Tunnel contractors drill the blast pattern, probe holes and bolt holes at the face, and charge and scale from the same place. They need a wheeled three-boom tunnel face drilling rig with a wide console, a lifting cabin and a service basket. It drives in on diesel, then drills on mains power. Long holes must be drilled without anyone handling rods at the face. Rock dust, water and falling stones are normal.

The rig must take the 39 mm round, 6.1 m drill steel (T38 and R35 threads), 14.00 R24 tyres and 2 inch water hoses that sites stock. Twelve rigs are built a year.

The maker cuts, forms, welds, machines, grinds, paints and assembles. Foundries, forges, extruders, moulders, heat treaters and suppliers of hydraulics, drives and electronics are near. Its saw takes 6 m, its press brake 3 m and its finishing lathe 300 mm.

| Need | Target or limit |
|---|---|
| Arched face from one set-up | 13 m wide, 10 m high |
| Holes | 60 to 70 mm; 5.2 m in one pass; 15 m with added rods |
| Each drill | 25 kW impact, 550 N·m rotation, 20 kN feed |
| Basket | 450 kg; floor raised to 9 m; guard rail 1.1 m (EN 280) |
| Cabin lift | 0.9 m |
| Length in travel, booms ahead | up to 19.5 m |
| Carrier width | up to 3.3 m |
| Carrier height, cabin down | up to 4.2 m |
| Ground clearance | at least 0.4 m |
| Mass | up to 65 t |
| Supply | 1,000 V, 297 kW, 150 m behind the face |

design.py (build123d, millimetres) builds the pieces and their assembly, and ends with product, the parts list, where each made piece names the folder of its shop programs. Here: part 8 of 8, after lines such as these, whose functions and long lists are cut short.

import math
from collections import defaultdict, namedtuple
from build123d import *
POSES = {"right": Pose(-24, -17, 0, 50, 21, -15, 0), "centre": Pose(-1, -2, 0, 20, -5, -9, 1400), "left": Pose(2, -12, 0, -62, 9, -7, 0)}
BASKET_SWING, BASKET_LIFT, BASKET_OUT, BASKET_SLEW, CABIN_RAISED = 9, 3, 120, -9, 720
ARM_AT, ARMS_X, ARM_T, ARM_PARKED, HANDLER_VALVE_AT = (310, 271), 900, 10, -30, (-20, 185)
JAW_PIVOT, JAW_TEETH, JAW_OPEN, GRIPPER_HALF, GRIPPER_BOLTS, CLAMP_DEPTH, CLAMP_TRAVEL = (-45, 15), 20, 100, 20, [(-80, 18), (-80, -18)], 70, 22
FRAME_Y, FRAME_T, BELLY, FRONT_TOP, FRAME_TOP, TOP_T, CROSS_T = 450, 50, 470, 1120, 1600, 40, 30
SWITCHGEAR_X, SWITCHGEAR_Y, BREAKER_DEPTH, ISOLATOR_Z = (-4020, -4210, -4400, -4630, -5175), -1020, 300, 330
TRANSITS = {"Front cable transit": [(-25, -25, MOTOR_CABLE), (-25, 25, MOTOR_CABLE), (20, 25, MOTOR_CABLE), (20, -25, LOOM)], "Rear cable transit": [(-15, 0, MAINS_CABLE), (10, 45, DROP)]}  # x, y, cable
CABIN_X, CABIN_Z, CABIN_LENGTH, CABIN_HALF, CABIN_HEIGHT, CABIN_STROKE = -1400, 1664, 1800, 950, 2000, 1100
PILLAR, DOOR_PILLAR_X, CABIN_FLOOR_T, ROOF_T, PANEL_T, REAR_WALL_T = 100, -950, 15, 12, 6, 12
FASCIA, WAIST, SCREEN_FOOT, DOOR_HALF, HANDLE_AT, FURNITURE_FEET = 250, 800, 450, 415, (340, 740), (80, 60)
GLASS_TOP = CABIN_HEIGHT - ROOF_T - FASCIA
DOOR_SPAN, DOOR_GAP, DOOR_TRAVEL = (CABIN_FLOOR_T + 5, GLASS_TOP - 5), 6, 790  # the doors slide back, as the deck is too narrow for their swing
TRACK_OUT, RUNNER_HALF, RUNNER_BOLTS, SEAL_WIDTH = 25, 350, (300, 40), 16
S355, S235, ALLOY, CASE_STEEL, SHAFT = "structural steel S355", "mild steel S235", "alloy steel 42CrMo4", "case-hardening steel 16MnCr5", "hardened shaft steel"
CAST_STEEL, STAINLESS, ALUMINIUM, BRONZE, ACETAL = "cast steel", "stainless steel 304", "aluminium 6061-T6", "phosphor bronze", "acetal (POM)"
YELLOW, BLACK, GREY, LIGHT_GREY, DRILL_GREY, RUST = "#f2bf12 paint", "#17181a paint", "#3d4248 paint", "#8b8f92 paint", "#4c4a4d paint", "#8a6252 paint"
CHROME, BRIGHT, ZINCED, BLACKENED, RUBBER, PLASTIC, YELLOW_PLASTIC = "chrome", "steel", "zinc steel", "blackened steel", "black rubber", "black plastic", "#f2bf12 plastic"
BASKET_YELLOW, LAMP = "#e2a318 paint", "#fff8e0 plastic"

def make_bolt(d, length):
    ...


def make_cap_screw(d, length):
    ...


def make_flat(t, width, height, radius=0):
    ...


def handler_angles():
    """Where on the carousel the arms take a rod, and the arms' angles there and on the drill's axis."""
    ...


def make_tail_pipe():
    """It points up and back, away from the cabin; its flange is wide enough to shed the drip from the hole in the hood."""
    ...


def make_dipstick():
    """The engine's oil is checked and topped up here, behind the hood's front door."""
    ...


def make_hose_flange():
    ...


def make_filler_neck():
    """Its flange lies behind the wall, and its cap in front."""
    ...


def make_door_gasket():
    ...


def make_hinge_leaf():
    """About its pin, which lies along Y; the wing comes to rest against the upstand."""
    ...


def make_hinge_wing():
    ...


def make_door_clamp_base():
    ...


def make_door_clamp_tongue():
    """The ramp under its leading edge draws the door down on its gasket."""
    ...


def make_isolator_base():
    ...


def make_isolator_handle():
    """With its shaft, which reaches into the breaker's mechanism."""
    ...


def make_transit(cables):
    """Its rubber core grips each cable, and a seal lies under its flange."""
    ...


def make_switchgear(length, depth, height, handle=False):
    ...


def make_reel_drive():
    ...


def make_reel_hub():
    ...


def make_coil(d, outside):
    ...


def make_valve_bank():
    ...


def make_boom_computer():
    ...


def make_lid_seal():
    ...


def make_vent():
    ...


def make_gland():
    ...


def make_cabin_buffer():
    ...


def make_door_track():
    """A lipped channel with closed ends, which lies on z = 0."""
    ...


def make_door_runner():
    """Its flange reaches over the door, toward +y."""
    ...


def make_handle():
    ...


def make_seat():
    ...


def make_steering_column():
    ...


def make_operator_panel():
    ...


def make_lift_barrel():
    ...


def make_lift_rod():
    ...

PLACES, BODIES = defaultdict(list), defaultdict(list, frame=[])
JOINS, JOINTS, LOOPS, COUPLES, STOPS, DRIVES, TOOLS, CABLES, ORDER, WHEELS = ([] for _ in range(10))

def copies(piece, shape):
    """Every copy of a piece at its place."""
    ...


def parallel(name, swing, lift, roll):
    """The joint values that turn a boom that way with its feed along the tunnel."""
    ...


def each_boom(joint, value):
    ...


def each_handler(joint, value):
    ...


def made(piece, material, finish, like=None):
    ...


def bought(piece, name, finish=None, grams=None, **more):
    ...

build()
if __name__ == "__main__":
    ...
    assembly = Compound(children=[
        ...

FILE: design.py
        *copies("Hose flange", make_hose_flange()),  # Hose flange
        *copies("Filler neck", make_filler_neck()),  # Filler neck
        *copies("Dipstick", make_dipstick()),  # Dipstick
        *copies("Tail pipe", make_tail_pipe()),  # Tail pipe
        *copies("Motor starter", make_switchgear(170, 300, 420)),  # Motor starter
        *copies("Main breaker", make_switchgear(220, BREAKER_DEPTH, 460, handle=True)),  # Main breaker
        *copies("Isolator base", make_isolator_base()),  # Isolator base
        *copies("Isolator handle", make_isolator_handle()),  # Isolator handle
        *copies("Front cable transit", make_transit(TRANSITS["Front cable transit"])),  # Front cable transit
        *copies("Rear cable transit", make_transit(TRANSITS["Rear cable transit"])),  # Rear cable transit
        *copies("Door gasket", make_door_gasket()),  # Door gasket
        *copies("Hinge leaf", make_hinge_leaf()),  # Hinge leaf
        *copies("Hinge wing", make_hinge_wing()),  # Hinge wing
        *copies("Door clamp base", make_door_clamp_base()),  # Door clamp base
        *copies("Door clamp tongue", make_door_clamp_tongue()),  # Door clamp tongue
        *copies("Transformer", make_switchgear(380, 320, 480)),  # Transformer
        *copies("Reel drive", make_reel_drive()),  # Reel drive
        *copies("Reel hub", make_reel_hub()),  # Reel hub
        *copies("Trailing cable", make_coil(46, 1300)),  # Trailing cable
        *copies("Valve bank", make_valve_bank()),  # Valve bank
        *copies("Boom computer", make_boom_computer()),  # Boom computer
        *copies("Cable gland", make_gland()),  # Cable gland
        *copies("Lid seal", make_lid_seal()),  # Lid seal
        *copies("Module vent", make_vent()),  # Module vent
        *copies("Windscreen", make_flat(24, 2 * CABIN_HALF - PILLAR, GLASS_TOP - SCREEN_FOOT - 4, 20)),  # Windscreen
        *copies("Rear window", make_flat(8, 2 * CABIN_HALF - PILLAR, GLASS_TOP - WAIST - 4, 20)),  # Rear window
        *copies("Side window", make_flat(8, CABIN_LENGTH + DOOR_PILLAR_X - 60, GLASS_TOP - WAIST - 4, 20)),  # Side window
        *copies("Door window", make_flat(8, 2 * DOOR_HALF - 100, GLASS_TOP - WAIST - 60, 60)),  # Door window
        *copies("Door light", make_flat(8, 2 * DOOR_HALF - 100, WAIST - 230, 60)),  # Door light
        *copies("Door track", make_door_track()),  # Door track
        *copies("Door runner", make_door_runner()),  # Door runner
        *copies("Door seal", make_flat(PANEL_T + DOOR_GAP, SEAL_WIDTH, DOOR_SPAN[1] - DOOR_SPAN[0] - 10)),  # Door seal
        *copies("Door handle", make_handle()),  # Door handle
        *copies("Cabin buffer", make_cabin_buffer()),  # Cabin buffer
        *copies("Operator seat", make_seat()),  # Operator seat
        *copies("Steering column", make_steering_column()),  # Steering column
        *copies("Operator panel", make_operator_panel()),  # Operator panel
        *copies("Cabin lift barrel", make_lift_barrel()),  # Cabin lift barrel
        *copies("Cabin lift rod", make_lift_rod()),  # Cabin lift rod
        *copies("Bolt M6x20", make_bolt(6, 20)),  # Bolt M6x20
        *copies("Bolt M8x25", make_bolt(8, 25)),  # Bolt M8x25
        *copies("Bolt M8x65", make_bolt(8, 65)),  # Bolt M8x65
        *copies("Bolt M10x20", make_bolt(10, 20)),  # Bolt M10x20
        *copies("Bolt M10x30", make_bolt(10, 30)),  # Bolt M10x30
        *copies("Bolt M10x50", make_bolt(10, 50)),  # Bolt M10x50
        *copies("Bolt M10x80", make_bolt(10, 80)),  # Bolt M10x80
        *copies("Bolt M12x30", make_bolt(12, 30)),  # Bolt M12x30
        *copies("Bolt M12x35", make_bolt(12, 35)),  # Bolt M12x35
        *copies("Bolt M12x40", make_bolt(12, 40)),  # Bolt M12x40
        *copies("Bolt M12x100", make_bolt(12, 100)),  # Bolt M12x100
        *copies("Bolt M16x30", make_bolt(16, 30)),  # Bolt M16x30
        *copies("Bolt M16x40", make_bolt(16, 40)),  # Bolt M16x40
        *copies("Bolt M16x50", make_bolt(16, 50)),  # Bolt M16x50
        *copies("Bolt M16x85", make_bolt(16, 85)),  # Bolt M16x85
        *copies("Bolt M20x50", make_bolt(20, 50)),  # Bolt M20x50
        *copies("Bolt M20x60", make_bolt(20, 60)),  # Bolt M20x60
        *copies("Bolt M20x70", make_bolt(20, 70)),  # Bolt M20x70
        *copies("Bolt M20x80", make_bolt(20, 80)),  # Bolt M20x80
        *copies("Bolt M24x60", make_bolt(24, 60)),  # Bolt M24x60
        *copies("Bolt M24x80", make_bolt(24, 80)),  # Bolt M24x80
        *copies("Bolt M24x110", make_bolt(24, 110)),  # Bolt M24x110
        *copies("Cap screw M4x8", make_cap_screw(4, 8)),  # Cap screw M4x8
        *copies("Cap screw M4x16", make_cap_screw(4, 16)),  # Cap screw M4x16
        *copies("Cap screw M12x35", make_cap_screw(12, 35)),  # Cap screw M12x35
        *copies("Cap screw M12x50", make_cap_screw(12, 50)),  # Cap screw M12x50
    ])

    # Supply rails
    #   1000 V three-phase, 320 A: trailing cable 3 x 120 mm2, reel slip rings, main breaker with its handle outside the cabinet, three starters, 3 x 25 mm2 to each 95 kW motor (70 A).
    #   24 V, 2 x 60 A: charger on the 12 kVA transformer and two 12 V 125 Ah batteries in series; one loom with the CAN pair runs forward to the console.
    #   Oil, 210 bar working and 250 bar peak: tank, three pump units, five valve banks, hose bundles along the booms and the frame;
    #     the booms' banks return through the filter and water cooler, the carrier's through the diesel's cooler.
    #     Without the mains, the diesel's tramming pump feeds steering and brakes first, then the carrier's bank and, through check valves, the booms'.
    #   Water, 300 l/min at 15 bar: reel, booster, oil cooler, console, flushing heads. Air, 9 bar: compressor, receiver, lubricators, rock drills.
    # Loads and inputs
    #   Each cylinder and rotary unit: one valve section with two 1.2 A coils, on a valve driver board (8 coils, 7 A fuse).
    #     Two boards serve each boom: 16 coils on a drill boom, 10 on the basket boom.
    #   The carrier's bank is switched from the cabin, through the tail loom: its sections serve four jacks, two outriggers and two reels,
    #     its top block the cabin lift, the compressor and the booster.
    #   Impact, rod rotation and flushing: the valves in the block on top of the boom's bank, on the boom computer's six coil outputs.
    #   Carousel, rod arms, grippers and rod clamp: the four sections of the feed's handler valve, on 24 V and CAN through its sleeve.
    #   Brakes: the load-holding valves of each cylinder and rotary unit shut when its section centres; the axle brakes are spring-applied.
    #   Encoders and stroke sensors: 5 V, the boards' sensor inputs, through the sensor cable in each bundle.
    #   Boom computers, operator's panels and basket control: 24 V and CAN from the loom.
    #   Stop buttons on both stairs, both panels and the basket control: in series in the loom with the three contactor coils and the diesel's stop.
    #   Lamps: 8 x 40 W and 16 x 80 W at 24 V (67 A), switched at the operator's panel. The cooler's fan runs on the tramming pump's second section.
    product = {
        "name": "Three-boom tunnel drilling rig",
        "yearly": 12,
        "pieces": {
            **made("Cardan pin", ALLOY, BLACKENED),
            **made("Ball pin", ALLOY, BLACKENED),
            **made("Telescope pin", ALLOY, BLACKENED),
            **made("Tilt pin", ALLOY, BLACKENED),
            **made("Tilt eye pin", ALLOY, BLACKENED),
            **made("Extension pin", ALLOY, BLACKENED),
            **made("Extension eye pin", ALLOY, BLACKENED),
            **made("Root pin", SHAFT, BRIGHT),
            **made("Anchor pin", SHAFT, BRIGHT),
            **made("Cabin column", SHAFT, CHROME),
            **made("Cap for 30", S355, ZINCED),
            **made("Cap for 40", S355, ZINCED),
            **made("Cap for 50", S355, ZINCED),
            **made("Cap for 60", S355, ZINCED),
            **made("Cap for 80", S355, ZINCED),
            **made("Cap for 100", S355, ZINCED),
            **made("Root bush", BRONZE, BRONZE),
            **made("Cardan bush", BRONZE, BRONZE),
            **made("Tilt bush", BRONZE, BRONZE),
            **made("Column bush", BRONZE, BRONZE),
            **made("Rear piston guide", BRONZE, BRONZE),
            **made("Front piston guide", BRONZE, BRONZE),
            **made("Driver bush", BRONZE, BRONZE),
            **made("Pinion bush", BRONZE, BRONZE),
            **made("Rod guide bush", ACETAL, YELLOW_PLASTIC),
            **made("Magazine bush", BRONZE, BRONZE),
            **made("Tilt boss", S355, YELLOW),
            **made("Column boss", S355, BLACK),
            **made("Column socket", S355, GREY),
            **made("Drum hub", S355, RUST),
            **made("Boom plate", S355, YELLOW),
            **made("Swing lug", S355, YELLOW),
            **made("Heel lug", S355, YELLOW),
            **made("Cardan lug", S355, YELLOW),
            **made("Saddle lug", S355, YELLOW),
            **made("Extension ear", S355, YELLOW),
            **made("Cross link", CAST_STEEL, YELLOW),
            **made("Cardan block", CAST_STEEL, YELLOW),
            **made("Heel plate", S355, YELLOW),
            **made("Outer tube", S355, YELLOW),
            **made("Basket outer tube", S355, YELLOW),
            **made("Mouth collar", S355, YELLOW),
            **made("Boom strap", S355, YELLOW),
            **made("Saddle", S355, YELLOW),
            **made("Saddle rib", S355, YELLOW),
            **made("Hose hanger", S355, YELLOW),
            **made("Pad cover", S355, ZINCED),
            **made("Tail pad insert", S355, ZINCED),
            **made("Mouth pad insert", S355, ZINCED),
            **made("Narrow pad cover", S355, ZINCED),
            **made("Boom pad", ACETAL, PLASTIC),
            **made("Boom shim", S235, ZINCED),
            **made("Second section pad", ACETAL, PLASTIC),
            **made("Second section shim", S235, ZINCED),
            **made("Third section pad", ACETAL, PLASTIC),
            **made("Third section shim", S235, ZINCED),
            **made("Fourth section pad", ACETAL, PLASTIC),
            **made("Fourth section shim", S235, ZINCED),
            **made("Inner tube", S355, BLACK),
            **made("Cylinder shoe", ACETAL, PLASTIC),
            **made("Tube flange", S355, YELLOW),
            **made("Head adapter", S355, YELLOW),
            **made("Yoke plate", S355, YELLOW),
            **made("Yoke shim", S235, ZINCED),
            **made("Yoke cheek", S355, YELLOW),
            **made("Yoke web", S355, YELLOW),
            **made("Holder side", S355, YELLOW),
            **made("Holder seat", S355, YELLOW),
            **made("Beam slide", ACETAL, PLASTIC),
            **made("Clamp bar", S355, ZINCED),
            **made("Rear beam", ALUMINIUM, ALUMINIUM),
            **made("Front beam", ALUMINIUM, ALUMINIUM),
            **made("Guide strip", STAINLESS, STAINLESS),
            **made("Rear end plate", S355, YELLOW),
            **made("Nose plate", S355, RUST),
            **made("Centre nose plate", S355, YELLOW, like="Nose plate"),
            **made("Guide keeper", S355, YELLOW),
            **made("Extension lug plate", S355, YELLOW),
            **made("Rope anchor", S355, ZINCED),
            **made("Rope tensioner", S355, ZINCED),
            **made("Cradle", ALUMINIUM, ALUMINIUM),
            **made("Cradle slide", ACETAL, PLASTIC),
            **made("Slide holder", S235, RUST),
            **made("Carriage", S355, RUST),
            **made("Gland plate", S355, RUST),
            **made("Middle guide", S355, RUST),
            **made("Guide fork", S355, RUST),
            **made("Guide lip", "rubber", RUBBER),
            **made("Lip keeper", S355, ZINCED),
            **made("Drum bracket", S355, RUST),
            **made("Drum axle", S355, BRIGHT),
            **made("Drum disc", S235, RUST),
            **made("Drum core", S235, RUST),
            **made("Magazine tube", S355, YELLOW),
            **made("Side foot", S355, YELLOW),
            **made("Tray arm", S355, YELLOW),
            **made("Hose tray", S235, YELLOW),
            **made("Magazine end", S355, YELLOW),
            **made("Rod stop", ACETAL, PLASTIC),
            **made("Magazine flange", S355, YELLOW),
            **made("Star wheel", "rubber", RUBBER),
            **made("Magazine hub", S355, YELLOW),
            **made("Magazine stub", S355, BRIGHT),
            **made("Transfer arm", S355, YELLOW),
            **made("Back head", S355, DRILL_GREY),
            **made("Tail housing", ALLOY, DRILL_GREY),
            **made("Valve housing", ALLOY, DRILL_GREY),
            **made("Valve spool", CASE_STEEL, BRIGHT),
            **made("Pilot pin", CASE_STEEL, BRIGHT),
            **made("Spool stop", ALLOY, BRIGHT),
            **made("Impact cylinder", ALLOY, DRILL_GREY),
            **made("Impact piston", CASE_STEEL, BRIGHT),
            **made("Damper housing", ALLOY, DRILL_GREY),
            **made("Damper piston", ALLOY, BLACKENED),
            **made("Chuck bushing", CASE_STEEL, BRIGHT),
            **made("Gear cover", S355, DRILL_GREY),
            **made("Gear housing", S355, DRILL_GREY),
            **made("Front cover", S355, DRILL_GREY),
            **made("Driver gear", ALLOY, BLACKENED),
            **made("Pinion", ALLOY, BLACKENED),
            **made("Flushing head", STAINLESS, STAINLESS),
            **made("Stop ring", BRONZE, BRONZE),
            **made("Second section", S355, YELLOW),
            **made("Second section collar", S355, YELLOW),
            **made("Third section", S355, YELLOW),
            **made("Third section collar", S355, YELLOW),
            **made("Fourth section", S355, YELLOW),
            **made("Packing shim", S235, ZINCED),
            **made("Tip plug", S355, YELLOW),
            **made("Tip plate", S355, RUST),
            **made("Tip cheek", S355, RUST),
            **made("Carrier cheek", S355, RUST),
            **made("Carrier plate", S355, RUST),
            **made("Basket floor", S235, BASKET_YELLOW),
            **made("Basket hub plate", S355, BASKET_YELLOW),
            **made("Basket rib", S355, BASKET_YELLOW),
            **made("Toe board", S235, BASKET_YELLOW),
            **made("Basket post", S235, BASKET_YELLOW),
            **made("Cabin pillar", S355, BLACK),
            **made("Outrigger flange", S355, GREY),
            **made("Outrigger web", S355, GREY),
            **made("Outrigger slide", S355, GREY),
            **made("Basket rail", S235, BASKET_YELLOW),
            **made("Entrance rail", S235, BASKET_YELLOW),
            **made("Hand guard", S235, LIGHT_GREY),
            **made("Rear guard", S235, LIGHT_GREY),
            **made("Drop bar", S235, BASKET_YELLOW),
            **made("Drop bar sleeve", S235, BASKET_YELLOW),
            **made("Harness eye", S355, BASKET_YELLOW),
            **made("Stair rail", S235, YELLOW),
            **made("Deck rail", S235, YELLOW),
            **made("Guard stay", S235, LIGHT_GREY),
            **made("Knee rail", S235, YELLOW),
            **made("Reel drum", S235, YELLOW),
            **made("Control plate", S235, BASKET_YELLOW),
            **made("Front frame side", S355, GREY),
            **made("Middle frame side", S355, GREY),
            **made("Tail frame side", S355, GREY),
            **made("Cross plate", S355, GREY),
            **made("Tail cross plate", S355, GREY),
            **made("Front top plate", S355, GREY),
            **made("Frame nose", S355, LIGHT_GREY),
            **made("Axle seat", S355, GREY),
            **made("Rocker seat", S355, GREY),
            **made("Front deck", S355, GREY),
            **made("Left rear deck", S355, GREY),
            **made("Right rear deck", S355, GREY),
            **made("Tail deck", S355, GREY),
            **made("Deck rib", S355, GREY),
            **made("Bay wall", S355, YELLOW),
            **made("Bay floor", S355, GREY),
            **made("Bay door", S235, YELLOW),
            **made("Stringer", S235, YELLOW),
            **made("Tread", S235, GREY),
            **made("Mudguard", S235, BLACK),
            **made("Wheel guard", S355, GREY),
            **made("Bumper", S355, GREY),
            **made("Lamp bar", S235, BLACK),
            **made("Jack beam", S355, GREY),
            **made("Jack collar", S355, GREY),
            **made("Jack sole", S355, GREY),
            **made("Outrigger end", S355, GREY),
            **made("Oil tank shell", S235, YELLOW),
            **made("Fuel tank shell", S235, YELLOW),
            **made("Oil tank end", S235, YELLOW),
            **made("Oil tank rear end", S235, YELLOW),
            **made("Fuel tank end", S235, YELLOW),
            **made("Oil tank plate", S235, YELLOW),
            **made("Fuel tank plate", S235, YELLOW),
            **made("Port ring", S235, YELLOW),
            **made("Cabinet shell", S235, LIGHT_GREY),
            **made("Cabinet end", S235, LIGHT_GREY),
            **made("Door frame", S235, LIGHT_GREY),
            **made("Cabinet door", S235, LIGHT_GREY),
            **made("Inner reel flange", S355, YELLOW),
            **made("Outer reel flange", S355, YELLOW),
            **made("Hood arch", S235, YELLOW),
            **made("Hood end", S235, YELLOW),
            **made("Front hood end", S235, YELLOW),
            **made("Long hood cover", S235, YELLOW),
            **made("Cabinet hood cover", S235, YELLOW),
            **made("Hood door", S235, YELLOW),
            **made("Short hood cover", S235, YELLOW),
            **made("Console base", S355, GREY),
            **made("Console column", S355, BLACK),
            **made("Console wing", S355, BLACK),
            **made("Console web", S355, GREY),
            **made("Upper shelf", S355, GREY),
            **made("Lower shelf", S355, GREY),
            **made("Wing end", S355, GREY),
            **made("Console back", S355, GREY),
            **made("Ear rib", S355, YELLOW),
            **made("Module housing", ALUMINIUM, "black anodised aluminium"),
            **made("Module lid", ALUMINIUM, ALUMINIUM),
            **made("Valve driver board", "FR4", "green plastic"),
            **made("Cabin floor", S355, BLACK),
            **made("Cabin roof", S355, BLACK),
            **made("Side fascia", S355, BLACK),
            **made("Front panel", S235, BLACK),
            **made("Side panel", S235, YELLOW),
            **made("Cabin rear wall", S355, YELLOW),
            **made("Guide gusset", S355, BLACK),
            **made("Front fascia", S355, BLACK),
            **made("Rear fascia", S355, BLACK),
            **made("Cabin door", S235, BLACK),
            **made("Guide plate", S355, BLACK),
            **made("Mast plate", S355, GREY),
            **bought("Pad screw", "ISO10642 M10x25"),
            **bought("Short pad screw", "ISO10642 M10x20"),
            **bought("Side rod nut", "ISO4032 M16"),
            **bought("Nut M12", "ISO4032 M12"),
            **bought("Washer M12", "ISO7089 M12 300HV"),
            **bought("Washer M24", "ISO7089 M24 300HV"),
            **bought("Root barrel", "hydraulic cylinder 160/100 x 1300, 250 bar, with clevis, spherical bearing GE60, load-holding valves and stroke sensor", YELLOW, 175000),
            **bought("Telescope barrel", "hydraulic cylinder 125/90 x 2500, 250 bar, with load-holding valves and stroke sensor", BLACK, 125000),
            **bought("Tilt barrel", "hydraulic cylinder 125/70 x 425, 250 bar, with load-holding valves and stroke sensor", BLACK, 42000),
            **bought("Extension barrel", "hydraulic cylinder 63/45 x 1800, 250 bar, with side lugs, load-holding valves and stroke sensor", YELLOW, 30000),
            **bought("Outrigger barrel", "hydraulic cylinder 80/50 x 550, 250 bar, with lock valve", BLACK, 24000),
            **bought("Root rod", "hydraulic cylinder 160/100 x 1300, 250 bar, with clevis, spherical bearing GE60, load-holding valves and stroke sensor", CHROME, 120000),
            **bought("Telescope rod", "hydraulic cylinder 125/90 x 2500, 250 bar, with load-holding valves and stroke sensor", CHROME, 125000),
            **bought("Tilt rod", "hydraulic cylinder 125/70 x 425, 250 bar, with load-holding valves and stroke sensor", CHROME, 24000),
            **bought("Extension rod", "hydraulic cylinder 63/45 x 1800, 250 bar, with side lugs, load-holding valves and stroke sensor", CHROME, 25000),
            **bought("Outrigger rod", "hydraulic cylinder 80/50 x 550, 250 bar, with lock valve", CHROME, 16000),
            **bought("Root ball", "hydraulic cylinder 160/100 x 1300, 250 bar, with clevis, spherical bearing GE60, load-holding valves and stroke sensor", BRIGHT, 1200),
            **bought("Roll housing", "helical rotary actuator, flange mounted, 36 kNm at 210 bar, 380 degrees, with bearings, seals, holding valves and absolute encoder", RUST, 210000),
            **bought("Roll shaft", "helical rotary actuator, flange mounted, 36 kNm at 210 bar, 380 degrees, with bearings, seals, holding valves and absolute encoder", BRIGHT, 120000),
            **bought("Rotator housing", "helical rotary actuator, foot mounted, two output flanges, 36 kNm at 210 bar, 270 degrees, with bearings, seals, holding valves and absolute encoder", BLACK, 215000),
            **bought("Rotator shaft", "helical rotary actuator, foot mounted, two output flanges, 36 kNm at 210 bar, 270 degrees, with bearings, seals, holding valves and absolute encoder", BRIGHT, 125000),
            **bought("Nose pad", "rubber buffer 240 x 125 on a steel core, M20", RUBBER, 9000),
            **bought("Feed barrel", "feed cylinder 63/50 x 2925, 250 bar, fed through its rod, with two lugs, two sheave pins and stroke sensor", BLACK, 60000),
            **bought("Feed rod", "feed cylinder 63/50 x 2925, 250 bar, fed through its rod, with two lugs, two sheave pins and stroke sensor", CHROME, 40000),
            **bought("Rope sheave", "wire rope sheave 142 x 54, two grooves for 8 mm rope, with needle bearing 40", ZINCED, 4800),
            **bought("Rope terminal", "swage stud M12 x 77 for 8 mm wire rope, 65 kN", ZINCED, 130),
            **bought("Extension rod 10 ft", "drill rod 39 round x 3050, T38 male and female", BLACKENED, 25000),
            **bought("Orbital motor", "orbital hydraulic motor 160 cm3, 210 bar, SAE A flange, SAE 6B splined shaft", BLACK, 9000),
            **bought("Motor shaft", "orbital hydraulic motor 160 cm3, 210 bar, SAE A flange, SAE 6B splined shaft", BRIGHT, 600),
            **bought("Magazine motor", "orbital hydraulic motor 160 cm3, 210 bar, SAE A flange, 25 keyed shaft, with spring-applied brake and absolute encoder", BLACK, 11000),

            **bought("Magazine motor shaft", "orbital hydraulic motor 160 cm3, 210 bar, SAE A flange, 25 keyed shaft, with spring-applied brake and absolute encoder", BRIGHT, 600),
            **bought("Gripper body", "hydraulic cylinder gripper for 39 rods, 150 N m, two geared jaws that open 100 degrees, with lock valve", BLACK, 1100),
            **bought("Gripper jaw", "hydraulic cylinder gripper for 39 rods, 150 N m, two geared jaws that open 100 degrees, with lock valve", BLACKENED, 280),
            **bought("Gripper counter jaw", "hydraulic cylinder gripper for 39 rods, 150 N m, two geared jaws that open 100 degrees, with lock valve", BLACKENED, 280),
            **bought("Rod clamp body", "twin hydraulic cylinder 50 x 22 drill steel clamp, 250 bar, with two jaws and lock valve", BLACK, 9500),
            **bought("Rod clamp jaw", "twin hydraulic cylinder 50 x 22 drill steel clamp, 250 bar, with two jaws and lock valve", BLACKENED, 950),
            **bought("Handler valve", "valve block, four sections with CAN driver and two encoder inputs, 24 V 60 W, 250 bar", BLACK, 4500),
            **bought("Accumulator", "diaphragm accumulator 0.3 l, 250 bar, M24 x 1.5 stem with seal", DRILL_GREY, 4500),
            **bought("Rear piston seal", "hammer seal 42 x 50 x 7, low-friction polyurethane 94 Shore A, 15 m/s at 30 bar", RUBBER, 6, material="rubber polyurethane"),
            **bought("Front piston seal", "hammer seal 50 x 58 x 7, low-friction polyurethane 94 Shore A, 15 m/s at 30 bar", RUBBER, 7, material="rubber polyurethane"),
            **bought("Front flushing seal", "rotary U-cup 45 x 55 x 10 for water, 30 bar, NBR and fabric", RUBBER, 10, material="rubber NBR"),
            **bought("Rear flushing seal", "rotary U-cup 45 x 60 x 10 for water, 30 bar, NBR and fabric", RUBBER, 15, material="rubber NBR"),
            **bought("O-ring 9", "O-ring 9 x 2.5, NBR 90", RUBBER, 0.2, material="rubber NBR"),
            **bought("O-ring 17", "O-ring 17 x 2.5, NBR 90", RUBBER, 0.4, material="rubber NBR"),
            **bought("O-ring 34", "O-ring 34 x 2.5, NBR 90", RUBBER, 0.7, material="rubber NBR"),
            **bought("O-ring 62", "O-ring 61.5 x 2.5, NBR 90", RUBBER, 1.2, material="rubber NBR"),
            **bought("O-ring 64", "O-ring 63.6 x 3.5, NBR 90", RUBBER, 2.5, material="rubber NBR"),
            **bought("O-ring 76", "O-ring 75.6 x 3.5, NBR 90", RUBBER, 3, material="rubber NBR"),
            **bought("Plug M10", "screw plug M10 x 1 with seal, ISO 9974, 400 bar", ZINCED, 8),
            **bought("Plug M20", "screw plug M20 x 1.5 with seal, ISO 9974, 400 bar", ZINCED, 45),
            **bought("Plug M24", "screw plug M24 x 1.5 with seal, ISO 9974, 400 bar", ZINCED, 70),
            **bought("Fitting M10", "straight hose fitting M10 x 1 with seal, ISO 9974, 315 bar", ZINCED, 20),
            **bought("Fitting M20", "straight hose fitting M20 x 1.5 with seal, ISO 9974, 315 bar", ZINCED, 70),
            **bought("Elbow M20", "adjustable elbow hose fitting M20 x 1.5 with seal, ISO 9974, 315 bar", ZINCED, 150),
            **bought("Grease nipple", "grease nipple M10 x 1, DIN 71412", ZINCED, 8),
            **bought("Dowel 10x40", "hardened dowel pin 10 m6 x 40", BRIGHT, 25),
            **bought("Diamond pin 10x40", "hardened locating pin 10 m6 x 40, diamond head 9.95 x 20", BRIGHT, 19),
            **bought("Diamond pin 25x70", "hardened locating pin 25 m6 x 70, diamond head 24.9 x 30", BRIGHT, 230),
            **bought("Dowel 10x100", "hardened dowel pin 10 m6 x 100", BRIGHT, 62),
            **bought("Dowel 25x70", "hardened dowel pin 25 m6 x 70", BRIGHT, 270),
            **bought("Side rod", "ROD M16x720"),
            **bought("Shank adapter", "shank adapter TC42 x 510, eight splines, side flushing", BLACKENED, 5500),
            **bought("Coupling", "coupling sleeve 57 x 175, TC42 to T38", BLACKENED, 1900),
            **bought("Drill rod", "drifter rod 39 round x 6100, T38 and R35", BLACKENED, 52000),
            **bought("Button bit", "button bit 64, R35", YELLOW, 1600),
            **bought("Stage rod", "three-stage double-acting hydraulic cylinder 126/104/78 x 3 x 1700, 250 bar, with load-holding valves", CHROME, 40000),
            **bought("First stage", "three-stage double-acting hydraulic cylinder 126/104/78 x 3 x 1700, 250 bar, with load-holding valves", CHROME, 33000),
            **bought("Second stage", "three-stage double-acting hydraulic cylinder 126/104/78 x 3 x 1700, 250 bar, with load-holding valves", CHROME, 39000),
            **bought("Third stage", "three-stage double-acting hydraulic cylinder 126/104/78 x 3 x 1700, 250 bar, with load-holding valves", BLACK, 42000),
            **bought("Hose reel stand", "spring-driven hose reel 500 for 6 m of 34 mm hose and cable bundle, with swivel and slip rings", BLACK, 14000),
            **bought("Hose reel drum", "spring-driven hose reel 500 for 6 m of 34 mm hose and cable bundle, with swivel and slip rings", BLACK, 24000),
            **bought("Slew housing", "helical rotary actuator, flat pattern, 4 kNm at 210 bar, 90 degrees, with slewing bearing and holding valves", BLACK, 60000),
            **bought("Slew shaft", "helical rotary actuator, flat pattern, 4 kNm at 210 bar, 90 degrees, with slewing bearing and holding valves", BRIGHT, 25000),
            **bought("Basket control", "basket control station, four levers, stop button and emergency lowering, 24 V, IP66", BLACK, 14000),
            **bought("Stop button", "emergency stop button, mushroom head, two break contacts, 24 V, IP67, M20 stem", "red plastic", 150),
            **bought("Lubricator", "oil-mist and grease lubricator, 24 V 60 W, 15 l", YELLOW, 22000),
            **bought("Driving lamp", "LED driving lamp 24 V 40 W, M10 stud", LAMP, 500),
            **bought("Work lamp", "LED work lamp 24 V 80 W, M10 stud", LAMP, 800),
            **bought("Jack barrel", "hydraulic cylinder 160/125 x 650, 250 bar, a stabiliser jack with mounting pad, foot and lock valve", GREY, 130000),
            **bought("Jack leg", "hydraulic cylinder 160/125 x 650, 250 bar, a stabiliser jack with mounting pad, foot and lock valve", CHROME, 85000),
            **bought("Front axle housing", "planetary drive axle 24:1 with limited slip, wet disc brakes and spring-applied parking brake", GREY, 1350000),
            **bought("Front hub", "planetary drive axle 24:1 with limited slip, wet disc brakes and spring-applied parking brake", YELLOW, 225000),
            **bought("Front pinion", "planetary drive axle 24:1 with limited slip, wet disc brakes and spring-applied parking brake", BRIGHT, 14000),
            **bought("Rear pinion", "planetary steering drive axle 24:1 with wet disc brakes, rocker bearings, tie rod and steering cylinder 80/45", BRIGHT, 17000),
            **bought("Rear axle housing", "planetary steering drive axle 24:1 with wet disc brakes, rocker bearings, tie rod and steering cylinder 80/45", GREY, 1000000),
            **bought("Rocker bearing", "planetary steering drive axle 24:1 with wet disc brakes, rocker bearings, tie rod and steering cylinder 80/45", GREY, 70000),
            **bought("Left knuckle", "planetary steering drive axle 24:1 with wet disc brakes, rocker bearings, tie rod and steering cylinder 80/45", GREY, 150000),
            **bought("Right knuckle", "planetary steering drive axle 24:1 with wet disc brakes, rocker bearings, tie rod and steering cylinder 80/45", GREY, 150000),
            **bought("Rear hub", "planetary steering drive axle 24:1 with wet disc brakes, rocker bearings, tie rod and steering cylinder 80/45", YELLOW, 140000),
            **bought("Tie rod", "planetary steering drive axle 24:1 with wet disc brakes, rocker bearings, tie rod and steering cylinder 80/45", BLACK, 17000),
            **bought("Steering barrel", "planetary steering drive axle 24:1 with wet disc brakes, rocker bearings, tie rod and steering cylinder 80/45", BLACK, 9000),
            **bought("Steering rod", "planetary steering drive axle 24:1 with wet disc brakes, rocker bearings, tie rod and steering cylinder 80/45", CHROME, 6000),
            **bought("Wheel rim", "wheel 10.00-24, ten holes on 335, with tyre 14.00 R24", YELLOW, 125000),
            **bought("Tyre", "wheel 10.00-24, ten holes on 335, with tyre 14.00 R24", RUBBER, 190000),
            **bought("Diesel engine", "six-cylinder diesel 180 kW with catalytic silencer, hydrodynamic powershift transmission, drop box and engine-driven power take-off, on rubber mounts", DRILL_GREY, 760000),
            **bought("Transmission", "six-cylinder diesel 180 kW with catalytic silencer, hydrodynamic powershift transmission, drop box and engine-driven power take-off, on rubber mounts", DRILL_GREY, 520000),
            **bought("Output shaft", "six-cylinder diesel 180 kW with catalytic silencer, hydrodynamic powershift transmission, drop box and engine-driven power take-off, on rubber mounts", BRIGHT, 24000),
            **bought("Tramming pump", "tandem gear pump 45 + 16 cm3, 250 bar, SAE B flange, with priority valve for steering and brakes", BLACK, 24000),
            **bought("Front cardan shaft", "cardan shaft 90 x 2755, flanges 170", BLACK, 70000),
            **bought("Rear cardan shaft", "cardan shaft 90 x 435, flanges 170", BLACK, 26000),
            **bought("Cooler", "combined water, charge-air and oil cooler with hydraulic fan", BLACK, 190000),
            **bought("Return filter", "twin return filter 10 um, 900 l/min, with filling coupling and water-cooled oil cooler", BLACK, 95000),
            **bought("Power pack", "induction motor 95 kW 1000 V IEC 280M with two variable and two gear pumps, 250 bar", "#2f5f8f paint", 880000),
            **bought("Compressor", "screw compressor 26 l/s at 9 bar with hydraulic motor", BLACK, 95000),
            **bought("Water booster", "water booster pump 300 l/min at 15 bar with hydraulic motor and flow switch", "#2f5f8f paint", 80000),
            **bought("Air receiver", "air receiver 80 l, 11 bar, with safety valve", LIGHT_GREY, 95000),
            **bought("Battery", "lead battery 12 V 125 Ah in a clamp tray", PLASTIC, 38000),
            **bought("Tank fitting", "tank fitting M20 x 1.5 with strainer, as breather or outlet", ZINCED, 700),
            **bought("Hose flange", "hose flange DN 63 with O-ring, four holes on 100", ZINCED, 1300),
            **bought("Filler neck", "fuel filler neck 64 with flange and vented cap", ZINCED, 1500),
            **bought("Dipstick", "remote oil dipstick and filler with flexible guide, M20 foot", YELLOW, 900),
            **bought("Tail pipe", "exhaust tail pipe 101.6 x 2 with a bend of 60 degrees and four-bolt flange, stainless steel 304", STAINLESS, 5500),
            **bought("Motor starter", "motor starter 1000 V 100 A: contactor with 24 V coil and electronic overload relay", PLASTIC, 24000),
            **bought("Main breaker", "circuit breaker 1000 V 320 A with rotary mechanism, earth-fault and phase-sequence relay", PLASTIC, 35000),
            **bought("Isolator base", "rotary handle with extension shaft for a 320 A breaker, detents at on and off, for a padlock, IP66, M20 stem", YELLOW_PLASTIC, 150),
            **bought("Isolator handle", "rotary handle with extension shaft for a 320 A breaker, detents at on and off, for a padlock, IP66, M20 stem", "red plastic", 350),
            **bought("Front cable transit", "flanged cable transit 130 with seal and clamping core, for 3 x 26 and 20, IP66", PLASTIC, 1400),
            **bought("Rear cable transit", "flanged cable transit 130 with seal and clamping core, for 46 and 12, IP66", PLASTIC, 1400),
            **bought("Door gasket", "door gasket 12 x 9, endless, 2250 long, EPDM sponge", RUBBER, 120, material="foam EPDM"),
            **bought("Hinge leaf", "bolt-on hinge 110 with friction and a stop at 90 degrees", ZINCED, 260),
            **bought("Hinge wing", "bolt-on hinge 110 with friction and a stop at 90 degrees", ZINCED, 70),
            **bought("Door clamp base", "quarter-turn door clamp with friction, for a padlock, M10 stud", ZINCED, 95),
            **bought("Door clamp tongue", "quarter-turn door clamp with friction, for a padlock, M10 stud", ZINCED, 35),
            **bought("Transformer", "transformer 12 kVA 1000 V with charger 24 V 2 x 60 A", DRILL_GREY, 150000),
            **bought("Reel drive", "hydraulic motor 2.5 kNm for a reel, with planetary gear, brake, and slip rings 1000 V 350 A or water swivel", BLACK, 125000),
            **bought("Reel hub", "hydraulic motor 2.5 kNm for a reel, with planetary gear, brake, and slip rings 1000 V 350 A or water swivel", BRIGHT, 55000),
            **bought("Trailing cable", "trailing cable 1000 V, 3 x 120 + 3 x 16 mm2, 46 x 195 m", RUBBER, 1050000, material="rubber"),
            **bought("Valve bank", "proportional valve bank, eight sections and a top block of three valves, 24 V 1.2 A coils, 250 bar, with pressure transducers", BLACK, 75000),
            **bought("Boom computer", "boom application computer with CAN and six 2 A outputs, 24 V 20 W, IP67", BLACK, 2600),
            **bought("Cable gland", "cable gland M20 x 1.5, IP68", "nickel brass", 40),
            **bought("Lid seal", "endless seal of 2.5 round cord, 580 long, NBR 70", RUBBER, 3.5, material="rubber NBR"),
            **bought("Module vent", "membrane vent plug M12 x 1.5 with O-ring, IP68", "nickel brass", 15),
            **bought("Windscreen", "laminated safety glass 1800 x 1284 x 24", "clear", 138000, material="glass"),
            **bought("Rear window", "laminated safety glass 1800 x 934 x 8", "clear", 33000, material="glass"),
            **bought("Side window", "laminated safety glass 790 x 934 x 8", "clear", 15000, material="glass"),
            **bought("Door window", "laminated safety glass 730 x 878 x 8", "clear", 13000, material="glass"),
            **bought("Door light", "laminated safety glass 730 x 570 x 8", "clear", 8000, material="glass"),
            **bought("Door track", "weld-on sliding door track 1510 with roller runner, end stops and a sprung detent at each end", BLACK, 3900, material="mild steel S235"),
            **bought("Door runner", "weld-on sliding door track 1510 with roller runner, end stops and a sprung detent at each end", BLACK, 3000),
            **bought("Door seal", "door seal 16 x 12 x 1700, EPDM sponge with a flocked face", RUBBER, 170, material="rubber EPDM"),
            **bought("Door handle", "cabin door handle with latch, M10 stud", ZINCED, 400),
            **bought("Cabin buffer", "rubber buffer 100 x 45, M12 stud, 25 kN", RUBBER, 650, material="rubber"),
            **bought("Operator seat", "sprung operator's seat", "#2b2d30 plastic", 45000),
            **bought("Steering column", "steering column with hydrostatic steering unit and wheel", PLASTIC, 24000),
            **bought("Operator panel", "operator's panel with display, two joysticks, stop button and CAN, 24 V 60 W", PLASTIC, 40000),
            **bought("Cabin lift barrel", "hydraulic cylinder 100/70 x 1100, 250 bar, head flange, with load-holding valve", BLACK, 48000),
            **bought("Cabin lift rod", "hydraulic cylinder 100/70 x 1100, 250 bar, head flange, with load-holding valve", CHROME, 42000),
            **bought("Bolt M6x20", "ISO4017 M6x20"),
            **bought("Bolt M8x25", "ISO4017 M8x25"),
            **bought("Bolt M8x65", "ISO4017 M8x65"),
            **bought("Bolt M10x20", "ISO4017 M10x20"),
            **bought("Bolt M10x30", "ISO4017 M10x30"),
            **bought("Bolt M10x50", "ISO4017 M10x50"),
            **bought("Bolt M10x80", "ISO4017 M10x80"),
            **bought("Bolt M12x30", "ISO4017 M12x30"),
            **bought("Bolt M12x35", "ISO4017 M12x35 10.9"),
            **bought("Bolt M12x40", "ISO4017 M12x40"),
            **bought("Bolt M12x100", "ISO4017 M12x100"),
            **bought("Bolt M16x30", "ISO4017 M16x30"),
            **bought("Bolt M16x40", "ISO4017 M16x40"),
            **bought("Bolt M16x50", "ISO4017 M16x50"),
            **bought("Bolt M16x85", "ISO4017 M16x85"),
            **bought("Bolt M20x50", "ISO4017 M20x50"),
            **bought("Bolt M20x60", "ISO4017 M20x60"),
            **bought("Bolt M20x70", "ISO4017 M20x70"),
            **bought("Bolt M20x80", "ISO4017 M20x80"),
            **bought("Bolt M24x60", "ISO4017 M24x60"),
            **bought("Bolt M24x80", "ISO4017 M24x80 10.9"),
            **bought("Bolt M24x110", "ISO4017 M24x110 10.9"),
            **bought("Cap screw M4x8", "ISO4762 M4x8"),
            **bought("Cap screw M4x16", "ISO4762 M4x16"),
            **bought("Cap screw M12x35", "ISO4762 M12x35"),
            **bought("Cap screw M12x50", "ISO4762 M12x50"),
        },
        "bodies": dict(BODIES), "joins": JOINS, "joints": JOINTS, "loops": LOOPS, "couples": COUPLES, "stops": STOPS, "drives": DRIVES, "tools": TOOLS, "order": ORDER,
        "cables": CABLES,
        "rolls": {"along": [0, -1, 0], "wheels": WHEELS},
        "carries": [{"on": ["Basket floor-1"], "newtons": 4400}],
        "spec": {"grams": 54_700_000, "volts": 1000, "watts": 297_000},
        "show": [
            {"move": {"left outrigger": 550, "right outrigger": 550, "cabin lift": CABIN_STROKE - CABIN_RAISED,
                      **{f"{hand} {end} jack": BELLY - 1 for hand in ("left", "right") for end in ("front", "rear")}}, "seconds": 0.8},
            {"move": {**parallel("right", -35, 10, 90), **parallel("left", 32, 14, -90), **parallel("centre", -10, 0, 10),
                      "basket lift": 30, "basket level": -30, "basket swing": -BASKET_SWING, "basket slew": -BASKET_SLEW}, "seconds": 1.8},
            {"move": {"right telescope": 1500, "left telescope": 1400, "centre telescope": 500, **{f"basket stage {k}": 900 for k in (1, 2, 3)},
                      **{f"{name} extension": 1500 - pose.extension for name, pose in POSES.items()}}, "seconds": 1.1},
            {"move": {**each_boom("carriage", 2750), **each_boom("rod rotation", 1440), **each_handler("magazine", 90), **each_handler("front gripper", JAW_OPEN), **each_handler("rear gripper", JAW_OPEN)}, "seconds": 1.8, "steady": True},
            {"move": {**each_boom("carriage", 0), **each_handler("rod arms", round(handler_angles()[1] - ARM_PARKED, 3))}, "seconds": 0.8}],
    }
